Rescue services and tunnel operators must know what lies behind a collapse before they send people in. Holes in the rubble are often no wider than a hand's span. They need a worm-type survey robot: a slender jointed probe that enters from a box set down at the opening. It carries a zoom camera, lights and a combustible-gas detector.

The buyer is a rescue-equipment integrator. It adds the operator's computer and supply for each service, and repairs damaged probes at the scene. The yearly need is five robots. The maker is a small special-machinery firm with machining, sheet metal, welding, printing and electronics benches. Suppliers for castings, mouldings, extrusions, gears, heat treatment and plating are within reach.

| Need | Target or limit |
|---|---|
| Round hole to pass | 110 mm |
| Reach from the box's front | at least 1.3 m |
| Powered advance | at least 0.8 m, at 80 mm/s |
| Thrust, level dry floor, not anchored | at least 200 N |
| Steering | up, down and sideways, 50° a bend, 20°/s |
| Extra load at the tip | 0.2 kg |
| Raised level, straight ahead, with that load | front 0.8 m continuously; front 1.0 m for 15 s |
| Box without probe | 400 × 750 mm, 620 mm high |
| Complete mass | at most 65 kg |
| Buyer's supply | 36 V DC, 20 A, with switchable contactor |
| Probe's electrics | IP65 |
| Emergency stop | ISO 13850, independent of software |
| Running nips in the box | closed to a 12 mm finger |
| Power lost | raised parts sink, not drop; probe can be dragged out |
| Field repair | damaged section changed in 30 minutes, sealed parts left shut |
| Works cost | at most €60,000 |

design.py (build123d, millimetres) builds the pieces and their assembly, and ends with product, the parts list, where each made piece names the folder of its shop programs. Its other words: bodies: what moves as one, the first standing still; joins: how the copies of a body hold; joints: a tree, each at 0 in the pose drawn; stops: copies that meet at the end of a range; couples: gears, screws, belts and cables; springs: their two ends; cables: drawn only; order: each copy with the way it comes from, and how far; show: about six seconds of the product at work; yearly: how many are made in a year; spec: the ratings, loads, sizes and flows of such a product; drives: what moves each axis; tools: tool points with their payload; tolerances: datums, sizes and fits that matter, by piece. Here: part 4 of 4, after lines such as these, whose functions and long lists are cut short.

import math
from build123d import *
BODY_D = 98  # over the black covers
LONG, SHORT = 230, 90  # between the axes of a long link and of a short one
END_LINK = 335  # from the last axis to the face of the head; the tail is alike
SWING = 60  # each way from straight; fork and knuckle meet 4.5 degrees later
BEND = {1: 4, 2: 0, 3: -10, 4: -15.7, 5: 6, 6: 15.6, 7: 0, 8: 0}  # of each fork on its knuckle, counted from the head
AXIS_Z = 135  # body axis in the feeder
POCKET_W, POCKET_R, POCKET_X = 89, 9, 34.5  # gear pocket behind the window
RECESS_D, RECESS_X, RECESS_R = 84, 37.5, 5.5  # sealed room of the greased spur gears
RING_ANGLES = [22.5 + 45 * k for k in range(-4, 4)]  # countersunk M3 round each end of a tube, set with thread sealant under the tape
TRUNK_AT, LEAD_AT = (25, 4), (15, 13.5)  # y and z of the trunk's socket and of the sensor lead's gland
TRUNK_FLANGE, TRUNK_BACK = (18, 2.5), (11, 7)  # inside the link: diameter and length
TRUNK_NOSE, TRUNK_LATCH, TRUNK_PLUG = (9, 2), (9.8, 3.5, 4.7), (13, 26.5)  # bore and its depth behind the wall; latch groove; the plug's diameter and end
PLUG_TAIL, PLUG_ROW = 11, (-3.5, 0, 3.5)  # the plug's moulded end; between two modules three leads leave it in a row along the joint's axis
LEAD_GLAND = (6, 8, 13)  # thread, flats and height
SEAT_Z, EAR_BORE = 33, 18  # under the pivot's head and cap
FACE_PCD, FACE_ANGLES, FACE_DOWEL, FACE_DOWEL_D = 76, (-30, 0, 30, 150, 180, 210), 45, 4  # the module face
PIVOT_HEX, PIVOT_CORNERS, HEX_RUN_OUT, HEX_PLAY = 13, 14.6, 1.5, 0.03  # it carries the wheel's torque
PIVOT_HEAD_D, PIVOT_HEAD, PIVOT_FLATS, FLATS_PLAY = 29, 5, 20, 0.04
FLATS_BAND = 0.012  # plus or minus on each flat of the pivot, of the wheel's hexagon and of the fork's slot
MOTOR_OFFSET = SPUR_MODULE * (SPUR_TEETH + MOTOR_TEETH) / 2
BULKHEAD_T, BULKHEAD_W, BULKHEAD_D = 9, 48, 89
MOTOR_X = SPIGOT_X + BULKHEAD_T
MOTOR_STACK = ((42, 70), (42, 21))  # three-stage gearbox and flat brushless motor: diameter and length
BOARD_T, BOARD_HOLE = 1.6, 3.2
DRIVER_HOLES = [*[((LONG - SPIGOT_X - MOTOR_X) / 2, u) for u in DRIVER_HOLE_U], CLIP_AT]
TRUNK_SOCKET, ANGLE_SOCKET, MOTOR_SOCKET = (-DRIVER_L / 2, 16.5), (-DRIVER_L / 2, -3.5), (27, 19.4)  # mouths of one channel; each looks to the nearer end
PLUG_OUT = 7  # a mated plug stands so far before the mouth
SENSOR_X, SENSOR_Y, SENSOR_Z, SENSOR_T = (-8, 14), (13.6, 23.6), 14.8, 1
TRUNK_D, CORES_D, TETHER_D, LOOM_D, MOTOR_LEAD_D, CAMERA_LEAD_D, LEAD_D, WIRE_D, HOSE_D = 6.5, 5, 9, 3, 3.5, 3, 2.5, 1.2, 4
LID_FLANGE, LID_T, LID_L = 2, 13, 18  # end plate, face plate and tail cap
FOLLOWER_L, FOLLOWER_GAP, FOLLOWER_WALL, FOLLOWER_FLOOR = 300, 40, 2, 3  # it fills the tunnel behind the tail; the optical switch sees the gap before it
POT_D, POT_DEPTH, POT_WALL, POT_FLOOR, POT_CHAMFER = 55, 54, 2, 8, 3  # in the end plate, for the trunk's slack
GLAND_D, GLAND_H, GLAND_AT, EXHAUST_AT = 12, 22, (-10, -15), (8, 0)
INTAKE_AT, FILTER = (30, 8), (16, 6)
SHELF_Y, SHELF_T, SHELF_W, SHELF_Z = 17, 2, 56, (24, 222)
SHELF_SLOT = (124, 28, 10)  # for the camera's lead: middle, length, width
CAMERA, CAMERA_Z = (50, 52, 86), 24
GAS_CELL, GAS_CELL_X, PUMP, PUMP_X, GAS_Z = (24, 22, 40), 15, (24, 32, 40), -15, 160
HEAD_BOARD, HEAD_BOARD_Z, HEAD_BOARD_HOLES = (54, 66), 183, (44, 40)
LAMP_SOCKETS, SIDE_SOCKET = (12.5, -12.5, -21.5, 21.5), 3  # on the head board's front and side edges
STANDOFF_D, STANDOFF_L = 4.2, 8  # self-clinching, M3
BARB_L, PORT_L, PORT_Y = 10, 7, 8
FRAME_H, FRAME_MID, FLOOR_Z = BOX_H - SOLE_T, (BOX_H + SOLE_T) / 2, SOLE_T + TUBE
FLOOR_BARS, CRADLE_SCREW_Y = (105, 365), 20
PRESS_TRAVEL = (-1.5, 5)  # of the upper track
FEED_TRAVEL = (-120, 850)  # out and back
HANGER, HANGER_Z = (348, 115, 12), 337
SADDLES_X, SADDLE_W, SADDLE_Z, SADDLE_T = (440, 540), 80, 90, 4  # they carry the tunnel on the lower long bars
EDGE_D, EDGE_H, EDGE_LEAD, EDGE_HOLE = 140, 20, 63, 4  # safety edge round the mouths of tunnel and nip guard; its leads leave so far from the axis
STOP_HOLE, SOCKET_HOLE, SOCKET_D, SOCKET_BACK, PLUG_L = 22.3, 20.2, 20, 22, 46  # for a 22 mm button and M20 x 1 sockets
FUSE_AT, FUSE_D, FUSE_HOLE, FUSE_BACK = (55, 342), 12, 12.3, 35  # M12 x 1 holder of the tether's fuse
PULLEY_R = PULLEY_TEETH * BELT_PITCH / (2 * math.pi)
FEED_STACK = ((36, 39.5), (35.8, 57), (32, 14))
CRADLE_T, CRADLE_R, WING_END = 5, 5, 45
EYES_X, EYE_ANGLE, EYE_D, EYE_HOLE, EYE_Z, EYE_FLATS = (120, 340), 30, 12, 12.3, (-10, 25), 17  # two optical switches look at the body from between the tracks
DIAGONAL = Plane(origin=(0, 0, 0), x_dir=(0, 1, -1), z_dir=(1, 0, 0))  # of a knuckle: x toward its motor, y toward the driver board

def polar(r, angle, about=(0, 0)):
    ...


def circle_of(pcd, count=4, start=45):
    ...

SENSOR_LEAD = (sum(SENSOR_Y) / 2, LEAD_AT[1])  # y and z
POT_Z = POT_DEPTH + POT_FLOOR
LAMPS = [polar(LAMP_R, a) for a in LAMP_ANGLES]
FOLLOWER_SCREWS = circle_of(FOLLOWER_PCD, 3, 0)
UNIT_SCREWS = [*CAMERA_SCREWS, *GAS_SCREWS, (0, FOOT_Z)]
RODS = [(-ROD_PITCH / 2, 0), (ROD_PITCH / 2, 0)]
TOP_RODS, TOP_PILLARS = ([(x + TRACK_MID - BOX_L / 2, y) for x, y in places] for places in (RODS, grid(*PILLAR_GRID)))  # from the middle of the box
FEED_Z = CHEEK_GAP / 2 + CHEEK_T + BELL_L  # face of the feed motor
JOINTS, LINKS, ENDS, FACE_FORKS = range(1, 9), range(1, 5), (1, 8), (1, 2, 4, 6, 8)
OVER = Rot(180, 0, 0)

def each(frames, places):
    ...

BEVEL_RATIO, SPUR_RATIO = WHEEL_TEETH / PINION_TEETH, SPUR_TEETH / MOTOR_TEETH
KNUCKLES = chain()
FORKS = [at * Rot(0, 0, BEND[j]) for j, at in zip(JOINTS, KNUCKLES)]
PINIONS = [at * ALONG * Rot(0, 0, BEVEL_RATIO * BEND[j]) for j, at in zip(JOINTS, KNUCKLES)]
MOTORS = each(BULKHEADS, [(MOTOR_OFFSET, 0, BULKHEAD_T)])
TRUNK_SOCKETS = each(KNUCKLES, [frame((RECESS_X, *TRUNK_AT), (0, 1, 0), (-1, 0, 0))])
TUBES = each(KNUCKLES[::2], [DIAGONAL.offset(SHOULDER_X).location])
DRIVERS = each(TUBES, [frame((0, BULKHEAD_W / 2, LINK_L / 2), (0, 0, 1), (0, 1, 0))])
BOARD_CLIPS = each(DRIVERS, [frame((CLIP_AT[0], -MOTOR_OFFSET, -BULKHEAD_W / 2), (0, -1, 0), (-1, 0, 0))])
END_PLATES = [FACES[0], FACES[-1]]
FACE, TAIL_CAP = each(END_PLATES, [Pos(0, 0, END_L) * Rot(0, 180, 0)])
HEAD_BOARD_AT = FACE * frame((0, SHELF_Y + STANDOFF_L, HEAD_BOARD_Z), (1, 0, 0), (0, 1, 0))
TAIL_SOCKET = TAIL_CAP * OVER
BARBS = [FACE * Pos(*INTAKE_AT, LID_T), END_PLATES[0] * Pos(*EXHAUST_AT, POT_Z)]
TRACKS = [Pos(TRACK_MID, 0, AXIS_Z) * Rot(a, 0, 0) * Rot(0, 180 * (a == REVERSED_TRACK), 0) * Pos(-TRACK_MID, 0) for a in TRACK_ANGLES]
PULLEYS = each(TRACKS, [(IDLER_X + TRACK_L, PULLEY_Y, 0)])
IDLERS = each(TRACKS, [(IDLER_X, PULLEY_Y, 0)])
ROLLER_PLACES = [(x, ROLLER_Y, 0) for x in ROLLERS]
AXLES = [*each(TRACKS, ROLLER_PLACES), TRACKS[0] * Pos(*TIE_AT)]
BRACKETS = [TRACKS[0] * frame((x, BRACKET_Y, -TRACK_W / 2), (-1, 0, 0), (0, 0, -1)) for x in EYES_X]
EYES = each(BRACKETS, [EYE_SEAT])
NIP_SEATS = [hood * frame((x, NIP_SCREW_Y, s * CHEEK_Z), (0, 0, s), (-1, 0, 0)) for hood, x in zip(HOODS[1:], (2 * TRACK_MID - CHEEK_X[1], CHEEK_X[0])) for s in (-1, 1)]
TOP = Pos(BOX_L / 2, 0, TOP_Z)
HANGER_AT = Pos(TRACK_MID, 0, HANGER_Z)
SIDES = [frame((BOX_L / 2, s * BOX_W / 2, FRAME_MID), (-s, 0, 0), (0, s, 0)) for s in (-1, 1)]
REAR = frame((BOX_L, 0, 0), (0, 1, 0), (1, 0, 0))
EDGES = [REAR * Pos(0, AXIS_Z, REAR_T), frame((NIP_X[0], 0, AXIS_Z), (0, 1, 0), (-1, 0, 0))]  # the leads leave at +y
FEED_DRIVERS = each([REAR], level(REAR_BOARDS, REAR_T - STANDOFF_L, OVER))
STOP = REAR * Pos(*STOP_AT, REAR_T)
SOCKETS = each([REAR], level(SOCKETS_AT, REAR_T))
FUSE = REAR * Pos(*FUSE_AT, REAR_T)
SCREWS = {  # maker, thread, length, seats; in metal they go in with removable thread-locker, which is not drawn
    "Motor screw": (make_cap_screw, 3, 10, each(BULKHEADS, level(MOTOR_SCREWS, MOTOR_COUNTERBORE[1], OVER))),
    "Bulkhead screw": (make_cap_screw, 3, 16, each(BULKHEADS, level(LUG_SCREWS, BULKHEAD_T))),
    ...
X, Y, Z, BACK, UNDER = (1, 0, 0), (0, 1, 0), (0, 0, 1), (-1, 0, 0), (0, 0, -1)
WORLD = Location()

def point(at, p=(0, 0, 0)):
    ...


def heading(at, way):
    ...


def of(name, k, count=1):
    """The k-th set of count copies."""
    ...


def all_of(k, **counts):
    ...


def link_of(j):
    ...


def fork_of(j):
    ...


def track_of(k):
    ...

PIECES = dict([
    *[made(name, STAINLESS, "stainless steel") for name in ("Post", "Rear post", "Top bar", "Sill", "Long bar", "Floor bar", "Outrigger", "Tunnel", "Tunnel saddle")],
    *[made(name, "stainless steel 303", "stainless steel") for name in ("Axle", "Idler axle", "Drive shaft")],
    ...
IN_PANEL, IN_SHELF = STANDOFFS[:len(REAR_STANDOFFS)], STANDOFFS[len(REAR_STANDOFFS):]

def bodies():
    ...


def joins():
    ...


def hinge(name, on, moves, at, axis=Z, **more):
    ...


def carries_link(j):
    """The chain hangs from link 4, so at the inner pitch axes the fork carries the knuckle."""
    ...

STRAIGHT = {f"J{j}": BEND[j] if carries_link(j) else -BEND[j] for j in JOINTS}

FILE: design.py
DROOP = math.degrees(math.asin(AXIS_Z / math.hypot(LONG + END_LINK, BODY_D / 2)) - math.atan2(BODY_D / 2, LONG + END_LINK))
FEEDING = {**STRAIGHT, "J2": STRAIGHT["J2"] - round(DROOP, 2)}  # straight through the tracks, with the head sliding on the floor
TAIL_OUT = {**{f"J{j}": FEEDING[f"J{j}"] for j in JOINTS[:-1]}, "feed": 650}  # the last axis is free once it has left the tracks


def joints():
    found = [{"name": "feed", "type": "slide", "on": "frame", "moves": "link 4", "at": point(KNUCKLES[6]), "axis": list(X), "range": list(FEED_TRAVEL), "after": FEEDING, "comes_out": True},  # the tracks guide whichever links lie between them
             {"name": "press", "type": "slide", "on": "frame", "moves": "upper track", "at": point(HANGER_AT), "axis": list(Z), "range": list(PRESS_TRAVEL)},
             {"name": "stop", "type": "slide", "on": "frame", "moves": "stop button", "at": point(STOP), "axis": list(BACK), "range": [0, 5]}]
    for j in JOINTS[::-1]:
        pair = (fork_of(j), link_of(j)) if carries_link(j) else (link_of(j), fork_of(j))
        found.append(hinge(f"J{j}", *pair, KNUCKLES[j - 1], range=[STRAIGHT[f"J{j}"] - SWING, STRAIGHT[f"J{j}"] + SWING], **({"after": TAIL_OUT} if j == 8 else {})))
    for j in JOINTS:
        found += [hinge(f"pinion {j}", link_of(j), f"pinion {j}", PINIONS[j - 1]), hinge(f"motor {j}", link_of(j), f"motor {j}", MOTORS[j - 1])]
    for k in (1, 2, 3):
        found += [hinge(f"track {k}", track_of(k), f"drive pulley {k}", PULLEYS[k - 1]), hinge(f"idler {k}", track_of(k), f"idler {k}", IDLERS[k - 1])]
    return found + [hinge(f"roller {k + 1}", track_of(k // 3 + 1), f"roller {k + 1}", at) for k, at in enumerate(each(TRACKS, ROLLER_PLACES))]


def couples():
    found = []
    for j in JOINTS:
        found += [{"follows": f"pinion {j}", "drive": f"J{j}", "ratio": -BEVEL_RATIO if carries_link(j) else BEVEL_RATIO, "between": [f"Bevel pinion-{j}", f"Bevel wheel-{j}"]},
                  {"follows": f"motor {j}", "drive": f"pinion {j}", "ratio": -SPUR_RATIO, "between": [f"Motor pinion-{j}", f"Spur wheel-{j}"]}]
    for k in (1, 2, 3):
        way = heading(TRACKS[k - 1], X)[0]
        found += [{"follows": f"track {k}", "drive": "feed", "ratio": way * math.degrees(1 / PULLEY_R), "between": [f"Drive pulley-{k}", "End sleeve-2"], "friction": True},  # the belt lies between them, and grips each sleeve in turn
                  {"follows": f"idler {k}", "drive": f"track {k}", "between": [f"Idler pulley-{k}", f"Drive pulley-{k}"], "belt": f"Track belt-{k}"}]
    return found


def put(names, at=None, way=Z, travel=30):
    step = {"put": [names] if isinstance(names, str) else names}
    return {**step, "from": heading(at, way), "travel": travel} if at else step


def group(name, steps, *way_in):
    return [{"group": name, "steps": steps}, put("@" + name, *way_in)]


def screwed(name, k, count):
    """The k-th set of screws; those that look the same way go in at one step."""
    _, _, length, seats = SCREWS[name]
    ways = {}
    for copy, seat in zip(of(name, k, count), seats[(k - 1) * count:]):
        ways.setdefault(tuple(heading(seat, Z)), []).append(copy)
    return [{"put": names, "from": list(way), "travel": length + 5} for way, names in ways.items()]


def rings(name, k):
    return [f"{name} bearing inner-{k}", f"{name} bearing outer-{k}"]


def needle_bearing(name, j):
    return [f"{name} bearing cup-{j}", f"{name} bearing needles-{j}"]


def wound(sleeve):
    return {**put(sleeve), "in_place": "wound"}


def wall_steps(j):
    at = KNUCKLES[j - 1]
    return [put(f"Lead gland-{j}", at, X), *group(f"socket {j}", [put(f"Trunk socket-{j}"), put(f"Trunk socket seal-{j}", at, BACK)], at, X, 40), put(f"Trunk socket nut-{j}", at, BACK, 80)]


def wheel_steps(j):
    """The sensor's housing rides in on the wheel's hub. Magnet, spacers and bearings stand in one another, and hold the wheel on the axis."""
    at = KNUCKLES[j - 1]
    sensor = [put(f"Sensor housing-{j}"), put(f"Angle board-{j}", at), {**put(f"Potting-{j}"), "in_place": "poured"}]
    return [*group(f"wheel {j}", [put(f"Bevel wheel-{j}"), *group(f"sensor {j}", sensor, at), put(f"Ring magnet-{j}", at)], at, BACK, 80), put(f"Upper spacer-{j}", at, Z),
            put(rings("Pivot", 2 * j - 1), at, Z), put(f"Lower spacer-{j}", at, UNDER), put(rings("Pivot", 2 * j), at, UNDER), *screwed("Sensor screw", j, 2)]


def drive_steps(j):
    """The gland is tightened on the sensor's lead once the housing is screwed on."""
    at = KNUCKLES[j - 1]
    motor = [put(f"Bulkhead-{j}"), put(needle_bearing("Rear", j), at, BACK), put(f"Thrust washer-{j}", at, BACK), put(all_of(j, Joint_motor=1, Joint_motor_shaft=1), at, X),
             *screwed("Motor screw", j, 4), put(f"Motor pinion-{j}", at, BACK)]
    return [put(f"Knuckle-{j}"), put(f"Motor bush-{j}", at, X), put(f"Shaft seal-{j}", at, X), put(needle_bearing("Front", j), at, X), *wall_steps(j), put(f"Bevel pinion-{j}", at, BACK, 110),
            put(f"Gear guard-{j}", at, BACK, 80), *screwed("Guard screw", j, 2), *wheel_steps(j), put(f"Spur fence-{j}", at, X), put(f"Spur wheel-{j}", at, X), put(f"Pinion circlip-{j}", at, X),
            put(of("Bulkhead dowel", j, 2), at, X), put(f"Link seal-{j}", at, X), *group(f"motor {j}", motor, at, X, 40), *screwed("Bulkhead screw", j, 4)]


def link_steps(n):
    """The board rides on the rear drive. The front drive's leads are plugged while the drives still stand 60 mm further apart, with the tube slid to one end and then to the other."""
    front, rear, count = 2 * n - 1, 2 * n, len(RING_ANGLES)
    board = [put(f"Board clip-{n}", BOARD_CLIPS[n - 1], BACK), put(f"Driver board-{n}", DRIVERS[n - 1], Z, 40), *screwed("Driver screw", len(DRIVER_HOLES) + n, 2), *screwed("Clip screw", n, 1)]
    return [put(f"Link tube-{n}"), *group(f"drive {front}", drive_steps(front), TUBES[n - 1], UNDER, 140), *group(f"drive {rear}", drive_steps(rear) + board, TUBES[n - 1], Z, 140),
            *screwed("Link screw", front, count), *screwed("Link screw", rear, count), wound(f"Link sleeve-{n}")]


def face_steps(k, j):
    """Fork j is bolted to the k-th module face."""
    at = FORKS[j - 1]
    return [put(all_of(k, Centring_ring=1, Face_dowel=1), at, X), put(f"Fork-{j}", at, X), *screwed("Face screw", j, len(FACE_ANGLES))]


def end_steps(k, j, plate, lid):
    at, count = END_PLATES[k - 1], len(RING_ANGLES)
    return [put(f"End tube-{k}"), *group(f"end plate {k}", [put(f"End plate-{k}"), put(plate, at, Z, 40)], at, UNDER, 60), *screwed("End tube screw", 2 * k - 1, count),
            *group(f"lid {k}", lid, at, Z, 250), *screwed("End tube screw", 2 * k, count), wound(f"End sleeve-{k}"), *face_steps(4 * k - 3, j)]


def head_steps():
    shelf = [put("Shelf-1"), put(IN_SHELF, FACE, (0, -1, 0)), put(["Camera-1", "Gas sensor-1", "Pump-1", "Shelf foot-1"], FACE, (0, -1, 0)), *screwed("Unit screw", 1, len(UNIT_SCREWS))]
    face = [put("Face plate-1"), put("Lid seal-2", FACE), put("Intake barb-1", FACE), put("Window seal-1", FACE), put("Window-1", FACE), put("Window ring-1", FACE), *screwed("Window screw", 1, 4),
            put(of("Lamp washer", 1, 4), FACE, UNDER), *[put(all_of(k, Lamp=1, Lamp_lens=1), FACE, UNDER) for k in range(1, 5)], put(all_of(1, Intake_filter=1, Intake_filter_disc=1), FACE, UNDER),
            *group("shelf", shelf, FACE), *screwed("Shelf screw", 1, 2), put("Head board-1", HEAD_BOARD_AT), *screwed("Head board screw", 1, 4)]
    return end_steps(1, 1, ["Gland-1", "Hose barb-1", "Lid seal-1"], face)


def pivot_steps(j):
    """The trunk already lies in the fork; its plug is pushed home through the window's open side."""
    at = FORKS[j - 1]
    plug = {**put(f"Trunk plug-{j}"), "path": [[round(far * v, 3) for v in heading(KNUCKLES[j - 1], way)] for way, far in ((BACK, 29), (Y, 40))]}
    return [put(f"Pivot-{j}", at, UNDER, 90), put(f"Pivot cap-{j}", at), *screwed("Pivot screw", j, 1), plug,
            put(f"Fork cover-{2 * j - 1}", at, Z, 60), put(f"Fork cover-{2 * j}", at, UNDER, 60), *screwed("Cover screw", j, 4)]


def worm_steps():
    cap = [put("Tail cap-1"), put("Lid seal-4", TAIL_CAP), put("Tail socket seal-1", TAIL_SOCKET), put("Tail socket-1", TAIL_SOCKET)]
    tail = [*end_steps(2, 8, ["Gland-2", "Blanking plug-1", "Lid seal-3"], cap), put("Tether plug-2", TAIL_SOCKET), put("Follower-1", TAIL_SOCKET, Z, 60),
            *screwed("Follower screw", 1, len(FOLLOWER_SCREWS))]
    steps = [*group("link 4", link_steps(4)), *group("tail", tail, FORKS[7], BACK, 70), *pivot_steps(8)]
    for n in (3, 2, 1):
        j = 2 * n
        short = [put(f"Fork-{j + 1}"), *face_steps(n + 1, j), *screwed("Face screw", j + 1, len(FACE_ANGLES))]
        steps += [*group(f"short link {n}", short, FORKS[j], BACK, 70), *pivot_steps(j + 1), *group(f"link {n}", link_steps(n), FORKS[j - 1], X, 70), *pivot_steps(j)]
    return steps + [*group("head", head_steps(), FORKS[0], BACK, 70), *pivot_steps(1)]


def track_steps(k):
    at = PULLEYS[k - 1]
    near, far = of("Upper cheek", 1, 2) if k == 1 else of("Lower cheek", k - 1, 2)
    shaft = [put(f"Drive shaft-{k}"), put(rings("Drive", 2 * k - 1), at, UNDER, 90), put(f"Key-{k}", at, X), put(f"Drive pulley-{k}", at, UNDER, 80), put(rings("Drive", 2 * k), at, UNDER),
             put(f"Drive circlip-{k}", at, UNDER)]
    close = [put(near, at)]
    if k == 1:
        close = [put([f"Axle-{len(AXLES)}", "Cheek spacer-1"], at, Z, 70), *close, *screwed("Axle screw", len(AXLES), 2), *screwed("Spacer screw", 1, 4)]
    return [put(far), *group(f"drive shaft {k}", shaft, at), put(all_of(k, Axle=3, Idler_axle=1), at), put(all_of(k, Idler_pulley=1, Idler_core=1), at, Z, 80),
            put(of("Roller", k, 3), at, Z, 70), put(f"Track belt-{k}", at, Z, 80), *close, *screwed("Axle screw", k, 6), *screwed("Draw screw", k, 2)]


def switch_steps(k):
    at, (back, front) = EYES[k - 1], of("Switch nut", k, 2)
    return [put(f"Switch bracket-{k}", BRACKETS[k - 1]), *screwed("Bracket screw", k, 2), *group(f"switch {k}", [put(f"Optical switch-{k}"), put(back, at)], at), put(front, at, UNDER, 12)]


def feed_motor_steps(k):
    at = PULLEYS[k - 1]
    motor = [put(f"Motor bell-{k}"), put(all_of(k, Feed_motor=1, Feed_motor_shaft=1), at), *screwed("Feed motor screw", k, 4)]
    return [*group(f"feed motor {k}", motor, at, Z, 60), *screwed("Bell screw", k, 4), {**screwed("Set screw", k, 1)[0], "travel": 30}]


def order():
    welded = [put("Sill-1"), put("Post-1", WORLD, (0, -1, 0)), put("Post-2", WORLD, Y), put("Top bar-1", WORLD), put(of("Long bar", 1, 4), WORLD, X), put(of("Floor bar", 1, 2), WORLD, Z, 40),
              put(of("Rear post", 1, 2), WORLD, X), put(["Sill-2", "Top bar-2"], WORLD, X, 40), put(of("Tunnel saddle", 1, 2), WORLD, Z, 40), put("Tunnel-1", WORLD), put(of("Outrigger", 1, 2), WORLD, BACK),
              put(of("Sole", 1, 4), WORLD, UNDER)]
    cradle = [put("Cradle-1"), *[step for k in (2, 3) for step in group(f"track {k}", track_steps(k), WORLD, BACK, 400)], *screwed("Cheek screw", 1, 12)]
    hanger = [put("Hanger-1"), put(of("Guide rod", 1, 2), WORLD), *screwed("Rod screw", 1, 2), *group("track 1", track_steps(1), WORLD, UNDER), *screwed("Hanger screw", 1, 6),
              *switch_steps(1), *switch_steps(2), put(of("Press spring", 1, 2), WORLD, Z, 200)]
    press = [put("Top plate-1"), put(of("Guide bush", 1, 2), WORLD), put(of("Pillar", 1, 4), WORLD), put("Bridge-1", WORLD), *screwed("Bridge screw", 1, 4), put("Roof-1", WORLD, UNDER),
             *group("hanger", hanger, WORLD, UNDER, 150), *[put(of("Knurled nut", k, 2), WORLD, Z, 70) for k in (1, 2)]]
    rear = [put("Rear panel-1"), put(IN_PANEL, REAR), put(of("Driver board", 3, 2), REAR, UNDER), *screwed("Driver screw", 1, len(IN_PANEL)), put(["Supply socket-1", "Tether socket-1", "Fuse holder-1"], REAR),
            put(all_of(1, Socket_nut=2, Fuse_holder_nut=1), REAR, UNDER), put(all_of(1, Stop_button_body=1, Stop_button_head=1), REAR), put("Stop button nut-1", REAR, UNDER),
            put("Stop button contacts-1", REAR, UNDER), put("Safety edge-1", REAR)]
    guard = [*group("nip guard", [put("Nip guard-1"), put("Safety edge-2", EDGES[1])], WORLD, BACK, 110), *screwed("Nip guard screw", 1, len(NIP_SEATS))]
    return [*welded, *group("cradle", cradle, WORLD, Z, 420), *screwed("Cradle screw", 1, 4), *group("press", press, WORLD, Z, 280), put("Nut bar-1", WORLD, BACK, 40), put("Nut bar-2", WORLD, X, 40),
            *screwed("Top screw", 1, 8), *[step for k in (1, 2, 3) for step in feed_motor_steps(k)], *guard, put("Front panel-1", WORLD, BACK, 40), *group("rear panel", rear, REAR, Z, 70),
            put("Side panel-1", SIDES[0]), put("Side panel-2", SIDES[1]), *screwed("Panel screw", 1, len(SCREWS["Panel screw"][3])), *group("worm", worm_steps(), WORLD, BACK, 800),
            put("Tether plug-1", REAR)]


def cable(d, *through, finish="black rubber"):
    return {"d": d, "finish": finish, "through": [[body, point(at, p), heading(at, way)] for body, at, p, way in through]}

def wires(across, *through, colours=("red", "black"), d=WIRE_D):
    """Single wires, side by side."""
    aside = lambda k: Vector(across) * ((len(colours) - 1) / 2 - k) * 1.1 * d
    return [cable(d, *[(body, at, Vector(p) + aside(k), way) for body, at, p, way in through], finish=f"{colour} rubber") for k, colour in enumerate(colours)]


def loom(*through):
    """The trunk's run inside a housing, in loose wires: four of 0.5 mm2 for the drive rail, four for ground, and the three pairs."""
    return wires(Y, *through, colours=("grey", "black", "red"), d=LOOM_D)


def backward(through):
    return [(body, at, p, tuple(-v for v in way)) for body, at, p, way in through[::-1]]


CHANNELS = [at * Rot(0, 0, turn) for at in DRIVERS + FEED_DRIVERS for turn in (0, 180)]  # each half of a driver board
POWER_PINS, SIGNAL_PINS = BOARD_T + 3.7, BOARD_T + 2  # height of the sockets' middles


def from_board(body, k):
    """Out of a channel's trunk socket, straight through its plug."""
    return [(body, CHANNELS[k], (TRUNK_SOCKET[0] - out, TRUNK_SOCKET[1], POWER_PINS), BACK) for out in (0, PLUG_OUT)]


def to_board(body, k, aside=0):
    """Straight through its plug into a channel's motor socket."""
    return [(body, CHANNELS[k], (MOTOR_SOCKET[0] + out, MOTOR_SOCKET[1] + aside, POWER_PINS), BACK) for out in (PLUG_OUT, 0)]


def trunk_to_fork(j, past, way, aside=0):
    """From its plug in the knuckle's window, round the sensor's housing."""
    return [(link_of(j), TRUNK_SOCKETS[j - 1], (0, -aside, TRUNK_PLUG[1]), Z), (fork_of(j), KNUCKLES[j - 1] * Pos(0, 0, aside) * Rot(0, 0, BEND[j] / 2), past, way)]


def trunk_between(j, aside):
    """Through both joints of a short link the trunk is three fine-stranded leads, each in its own PUR jacket: drive rail, ground, and the three pairs."""
    half = lambda k, side: trunk_to_fork(k, (-15.5, 6.5, 6.5), (-0.5, -1, 0.25), side * aside)
    middle = (fork_of(j), FORKS[j - 1], (-SHORT / 2, *polar(aside, 135, (-13.5, -13.5))), (-1, 0.4, -0.4))
    return cable(LOOM_D, *half(j, 1), middle, *backward(half(j + 1, -1)))


def trunk_to_gland(j):
    """In a slack bow through the fork into the end plate's pot."""
    end, plate = fork_of(j), END_PLATES[ENDS.index(j)]
    return trunk_to_fork(j, (-21.5, 6.5, 8.5), (-0.7, -1, -0.05)) + [(end, FORKS[j - 1], (-59.5, -8, -10.5), (-1, 0.45, -0.55)), (end, plate, (*GLAND_AT, POT_DEPTH), Z), (end, plate, (*GLAND_AT, POT_Z + GLAND_H), Z)]


def service_coil(r, angles, first, last):
    """Round the pot, behind the head's shelf; it pulls out far enough to be plugged with the shelf outside the tube."""
    rise = (last - first) / (len(angles) - 1)
    return [("head", FACE, (*polar(r, a), first + k * rise), (*polar(r * math.radians(angles.step), a + 90), rise)) for k, a in enumerate(angles)]


def link_cables(j):
    """Each has a loop, which lets the two drives of a link part far enough for plugging."""
    body, board, knuckle = link_of(j), CHANNELS[j - 1], KNUCKLES[j - 1]
    inside, over = (lambda p, way: (body, knuckle * DIAGONAL.location, p, way)), (lambda p, way: (body, board, p, way))
    socket, gland = (DIAGONAL.to_local_coords(Vector(RECESS_X + back, *at)) for back, at in ((TRUNK_BACK[1], TRUNK_AT), (LEAD_GLAND[2], LEAD_AT)))
    x, edge, z = MOTOR_X + sum(length for _, length in MOTOR_STACK) - 5 - LONG / 2, *polar(MOTOR_STACK[1][0] / 2, 63, (MOTOR_OFFSET, -BULKHEAD_W / 2))
    return [*loom(inside(socket, Z), inside((1, 23.5, 60), (-1, 0.35, 0)), inside((-11.5, 30, 51.5), (-0.1, 0.45, -0.9)), inside((-4, 36, 42.5), (0.9, 0.4, -0.05)), *backward(from_board(body, j - 1))),
            cable(MOTOR_LEAD_D, over((x, edge, z), Z), over((x - 11, edge, z + 11), BACK), over((18, edge, z + 11), BACK), over((2, 15, 13), (0, -1, 0.25)), over((20, -2, 14), X),
                  over((34, -2, 13), (1, 0, -0.1)), over((45.5, 8.5, 8.5), (0, 1, -0.35)), *to_board(body, j - 1)),
            cable(LEAD_D, (body, knuckle, (SENSOR_X[1], *SENSOR_LEAD), X), (body, knuckle, (SENSOR_X[1] + 4, *SENSOR_LEAD), X), (body, knuckle, (POCKET_X - 2, *LEAD_AT), X), inside(gland, Z),
                  inside((-5.5, 16.5, 58.5), (-0.85, -0.5, 0.05)), inside((-27, 20, 50), (-0.35, 0.9, -0.05)), inside((-10.5, 36, 56.5), (0.9, -0.25, 0.3)), over((*ANGLE_SOCKET, SIGNAL_PINS), X),
                  finish="grey rubber")]


def body_cables():
    found = [trunk_between(j, aside) for j in (2, 4, 6) for aside in PLUG_ROW]
    slack = [("tail", TAIL_SOCKET, (aside, aside, z), Z) for aside, z in ((-19, -144), (19, -71), (0, -SOCKET_BACK))]  # so that the cap can be wired outside the tube
    found.append(cable(TRUNK_D, *trunk_to_gland(8), *slack))
    return found + [lead for j in JOINTS for lead in link_cables(j)]


def head_cables():
    face = lambda p, way: ("head", FACE, p, way)
    front, rear, side = HEAD_BOARD_Z - HEAD_BOARD[1] / 2, HEAD_BOARD_Z + HEAD_BOARD[1] / 2, HEAD_BOARD[0] / 2
    high, socket_y = SHELF_Y + STANDOFF_L + SIGNAL_PINS, SHELF_Y + STANDOFF_L + POWER_PINS
    found = [cable(TRUNK_D, *trunk_to_gland(1)),  # its jacket ends behind the gland
             cable(CORES_D, trunk_to_gland(1)[-1], face((-2.5, -24.5, 186), (-1, -0.6, -0.25)), face((-27.5, -31, 207.5), (-0.2, 0.25, 1)), *service_coil(40, range(165, -200, -90), 233, 259),
                   face((-19.5, 32.5, 257.5), (1, 0.45, -0.4)), face((-1, 34, 236), (0.2, -0.25, -1)), face((0, socket_y, rear + PLUG_OUT), UNDER), face((0, socket_y, rear), UNDER)),
             cable(CAMERA_LEAD_D, face((0, 8, CAMERA_Z + CAMERA[2]), Z), face((0, SHELF_Y + 1, SHELF_SLOT[0] + 3), (0, 1, 0.8)), face((0, high, front), Z))]
    for (x, y), socket in zip(LAMPS, LAMP_SOCKETS):
        round_shelf = [face((math.copysign(36, x), 0, 60), (0, 0.5, 1)), face((math.copysign(34, x), 23, 105), (0, 0.4, 1))] if y < SHELF_Y else []
        found += wires(X, face((x, y, LID_T), Z), *round_shelf, face((socket, high, front), Z))
    for s, colours in ((1, ("red", "black", "white")), (-1, ("red", "black"))):
        z = HEAD_BOARD_Z - SIDE_SOCKET
        found += wires(Z, face((s * (GAS_CELL_X + GAS_CELL[0] / 2), PORT_Y, z), (s, 0, 0)), face((s * (side + 11), (PORT_Y + high) / 2, z), Y), face((s * side, high, z), (-s, 0, 0)), colours=colours)
    outlet = GAS_Z + GAS_CELL[2] + PORT_L
    hoses = [[face((*INTAKE_AT, LID_T + BARB_L), Z), face((*INTAKE_AT, CAMERA_Z + CAMERA[2]), Z), face((GAS_CELL_X, PORT_Y, GAS_Z - PORT_L), Z)],
             [face((GAS_CELL_X, PORT_Y, outlet), Z), face((0, PORT_Y, outlet + GAS_CELL_X), BACK), face((PUMP_X, PORT_Y, outlet), UNDER)],
             [face((PUMP_X, -PORT_Y, outlet), Z), face((-11, -23.5, 224.5), (0.5, -1, 0.25)), *service_coil(33, range(-60, 121, 90), 242, 268), face((-33, 6, 254), (0.25, -0.65, -1)),
              face((-36.5, 0, 222), (-0.2, 0, -1)), face((-23, 0, 203), X), ("head", BARBS[1], (0, 0, BARB_L), UNDER)]]
    return found + [cable(HOSE_D, *through, finish="white rubber") for through in hoses]


def feeder_cables():
    box = lambda p, way: ("frame", WORLD, p, way)
    rear = lambda p, way: ("frame", REAR, p, way)
    terminal = lambda k, x=0, y=0: ("frame", SOCKETS[k] * Rot(0, 0, 180 * k), (x, y, -SOCKET_BACK), Z)
    fuse = lambda y, way: ("frame", FUSE, (0, y, -FUSE_BACK), way)
    contact = lambda x, y, way: ("frame", STOP, (x, y, -38), way)
    edge = lambda k, side: [("frame", EDGES[k], (side * WIRE_D, EDGE_LEAD, z), UNDER) for z in (0, -17)]
    lying = FLOOR_Z + CRADLE_T + 2 * WIRE_D
    from_front = lambda side: [*edge(1, side), *[box((x, side * WIRE_D, lying), X) for x in FLOOR_BARS], box((SADDLES_X[0], side * WIRE_D - 60, 80), (1, -0.6, 1)),
                               box((SADDLES_X[1] - 20, side * WIRE_D - 60, 180), (0.6, 0.6, 1))]  # along the cradle's floor, then up beside the tunnel
    enable = [[contact(-10, -8, BACK), contact(-80, -2, BACK), terminal(0, 5, -3)],  # from the auxiliary pin to the stop button
              [*edge(0, 1), rear((35, 270, -45), (0.4, 1, 0.2)), contact(10, -8, BACK)],  # from the button to the rear safety edge
              [*from_front(1), *backward(edge(0, -1))],  # from there to the front one
              [*from_front(-1), rear((-30, 250, -55), Y), rear((-50, 310, -50), (-1, 0.7, 0)), terminal(0, 4, -6)]]  # from the front edge to the pin where the enable line begins
    driver = lambda k, aside=0: [("frame", CHANNELS[k], (MOTOR_SOCKET[0] + PLUG_OUT + 12, MOTOR_SOCKET[1] + aside, POWER_PINS + 12), UNDER), *to_board("frame", k, aside)]
    round_end = lambda k: ("frame", CHANNELS[k], (TRUNK_SOCKET[0] - PLUG_OUT - 15, TRUNK_SOCKET[1], POWER_PINS + 17), Z)
    sensor_z, sensor_r = FEED_Z + sum(length for _, length in FEED_STACK) - 7, FEED_STACK[2][0] / 2
    motor = lambda k, x, y: (track_of(k), PULLEYS[k - 1], (x * sensor_r, y * sensor_r, sensor_z), (x, y, 0))
    eye = lambda k: ("upper track", EYES[k], (0, 0, EYE_Z[1]), Z)
    floor = TETHER_D / 2
    tether = [("frame", SOCKETS[1], (0, 0, PLUG_L), Z), rear((130, 200, 140), (0, -1, 0)), rear((150, floor, 390), Z), rear((70, floor, 550), BACK), rear((0, floor, 430), UNDER),
              ("tail", TAIL_SOCKET, (0, 0, FOLLOWER_L + 20), UNDER), ("tail", TAIL_SOCKET, (0, 0, PLUG_L), UNDER)]
    bow = lambda k, x, y: ("frame", SOCKETS[k] * Pos(x, y, -50) * Rot(-90, 0, 180 * k), (0, 0, 0), (abs(x), 0, -y))
    return [*loom(*from_board("frame", 8), round_end(8), bow(0, -12, -45), terminal(0)),
            *loom(*from_board("frame", 9), *[(body, at * OVER, (x, -y, -z), way) for body, at, (x, y, z), way in backward(from_board("frame", 10))]),
            *loom(*from_board("frame", 11), round_end(11), bow(1, 12, -20), terminal(1))[:2],
            loom(*from_board("frame", 11), round_end(11), fuse(-2, Z))[2], cable(LOOM_D, fuse(2, UNDER), ("frame", FUSE, (20, 1, -FUSE_BACK - 18), X), terminal(1, 5), finish="red rubber"),
            cable(TETHER_D, *tether),
            *wires(Y, contact(-10, 8, BACK), contact(-80, 8, BACK), terminal(0, 5)),
            *[cable(WIRE_D, *through, finish="yellow rubber") for through in enable],
            cable(MOTOR_LEAD_D, motor(1, 1, 0), box((480, -100, 228), (1, 0.8, 0.2)), *driver(8)),
            cable(MOTOR_LEAD_D, motor(2, -1, 0), box((300, -145, 255), (1, 0.1, 0.15)), *driver(9)),
            cable(MOTOR_LEAD_D, motor(3, 1, 0), *driver(10)),
            *[cable(LEAD_D, eye(k), box((x + 30, 100, 240), (0.6, 0, 0.8)), box((450, 70, 296 + aside), (1, -0.5, 0.2)), *driver(11, aside), finish="grey rubber")
              for k, (x, aside) in enumerate(zip(EYES_X, (1.5, -1.5)))]]


def tolerances():
    """The flats that carry a joint's torque from the wheel, where its angle is read, to the fork."""
    head = -SEAT_Z - PIVOT_HEAD / 2
    flats = lambda width, count, z: [{"at": point(WORLD, (x, y, z)), "place": FLATS_BAND} for x, y in circle_of(width, count, 90)]
    return {"Pivot": {"features": flats(PIVOT_HEX - HEX_PLAY, 6, 0) + flats(PIVOT_FLATS - FLATS_PLAY, 2, head)},
            "Bevel wheel": {"features": flats(PIVOT_HEX, 6, 0)},
            "Fork": {"features": flats(PIVOT_FLATS, 2, head)}}


product = {
    "name": "Worm-type disaster survey robot",
    "yearly": 5,
    "pieces": PIECES,
    "bodies": bodies(),
    "joins": joins(),
    "joints": joints(),
    "stops": [{"joint": "press", "at": PRESS_TRAVEL[0], "between": ["Knurled nut-1", "Bridge-1"]}, {"joint": "press", "at": PRESS_TRAVEL[1], "between": ["Guide rod-1", "Bridge-1"]}],
    "couples": couples(),
    "springs": [{"copy": f"Press spring-{k}", "from": ["upper track", point(HANGER_AT, (*rod, HANGER[2]))], "to": ["frame", point(TOP, (*seat, 0))]} for k, (rod, seat) in enumerate(zip(RODS, TOP_RODS), 1)],
    "drives": [{"joint": f"J{j}", "by": all_of(j, Joint_motor=1, Joint_motor_shaft=1), "rated": 48, "peak": 67, "speed": 23, "brake": False} for j in JOINTS]  # without power the shorted windings let a raised link down slowly
              + [{"joint": "feed", "by": ["Feed motor-2", "Feed motor shaft-2"], "rated": 250, "peak": 400, "speed": 100, "brake": False}],  # the thrust of all three motors, less the rollers' drag; one is named
    "tools": [{"on": "Face plate-1", "at": point(FACE), "payload_kg": 0.2}],
    # Rails, all from the operator's fused supply through the supply socket, and along the trunk from board to board:
    #   drive 36 V, 18 A: a 2.5 A fuse and a DRV8313 for each of the three feed motors (1 A at most) and eight joint motors (1.8 A), 17.4 A in all. The body's 14.4 A pass a 15 A fuse.
    #     Each way it has 2.5 mm2 in the tether, 1.5 mm2 and a 16 A pin in the trunk, and four wires of 0.5 mm2 on four 5 A contacts at each board.
    #     Each motor's 10-core lead holds its three phases, its Hall sensors and its thermistor. The processor reads current and winding temperature,
    #     allows more than the rated current for 20 s, and from 110 C lets the relay short the motor.
    #     So that the box does not tip sideways, the last pitch joint before it may carry no more than 32 N m with any yaw axis over 10 degrees off straight;
    #     while it carries more, no yaw axis may pass 10 degrees.
    #   auxiliary 36 V, 1.5 A, of which 0.5 A is drawn: 3.3 V on each board for its processors, bus transceivers and Hall sensors, and through a 50 mA switch for each angle sensor (grey leads);
    #     the two optical switches (grey leads) lie on the sensor inputs of the feeder's fourth channel: the tail passing the rear one homes the feed and ends it.
    #     They reach the sleeves, but not the tether or its plug; a joint's gap clears them for 20 mm, so the end is a clear stretch of 25 mm, within the 40 mm before the follower;
    #     12 V, 1 A on the head board for the camera, the gas sensor (supply, ground and signal), and the switched lamps and pump (a pair of wires each).
    #   enable 36 V, 0.1 A: from the auxiliary rail through one NC contact of the stop button and both safety edges in series (yellow wires). It feeds every relay's coil and holds every bridge out of reset,
    #     so that opening it shorts all motors, whatever the processors do. The button's other contact lies in the coil of the supply's drive contactor. Camera and gas sensor stay on.
    #   There are no holding brakes and no fans. The trunk's three pairs of 0.14 mm2 are auxiliary and enable, RS-485, and video. White 4 mm lines are air hoses.
    #   The keyed plugs on the boards are not drawn
    "cables": body_cables() + head_cables() + feeder_cables(),
    "order": order(),  # cables are laid and plugged as the modules are joined, before each tube is closed
    "show": [{"light": True, "seconds": 0.2},
             {"move": {"J7": 14, "J5": -22, "J3": 28, "J1": -20}, "seconds": 0.8},
             {"move": {"J7": 0, "J5": 0, "J3": 0, "J1": 0}, "seconds": 0.6},
             {"move": {"feed": 220}, "seconds": 0.6},
             {"move": {"J2": 40, "J1": 35}, "seconds": 0.7},
             {"move": {"J1": -35}, "seconds": 0.7},
             {"move": FEEDING, "seconds": 0.7},
             {"move": TAIL_OUT, "seconds": 0.8},
             {"move": {"J8": -25, "J2": 30}, "seconds": 0.5},
             {"move": {"J8": 0, "J2": FEEDING["J2"]}, "seconds": 0.4},
             {"move": {"feed": 220}, "seconds": 0.8}],
    "tolerances": tolerances(),
    "spec": {"grams": 50000, "volts": 36},
}
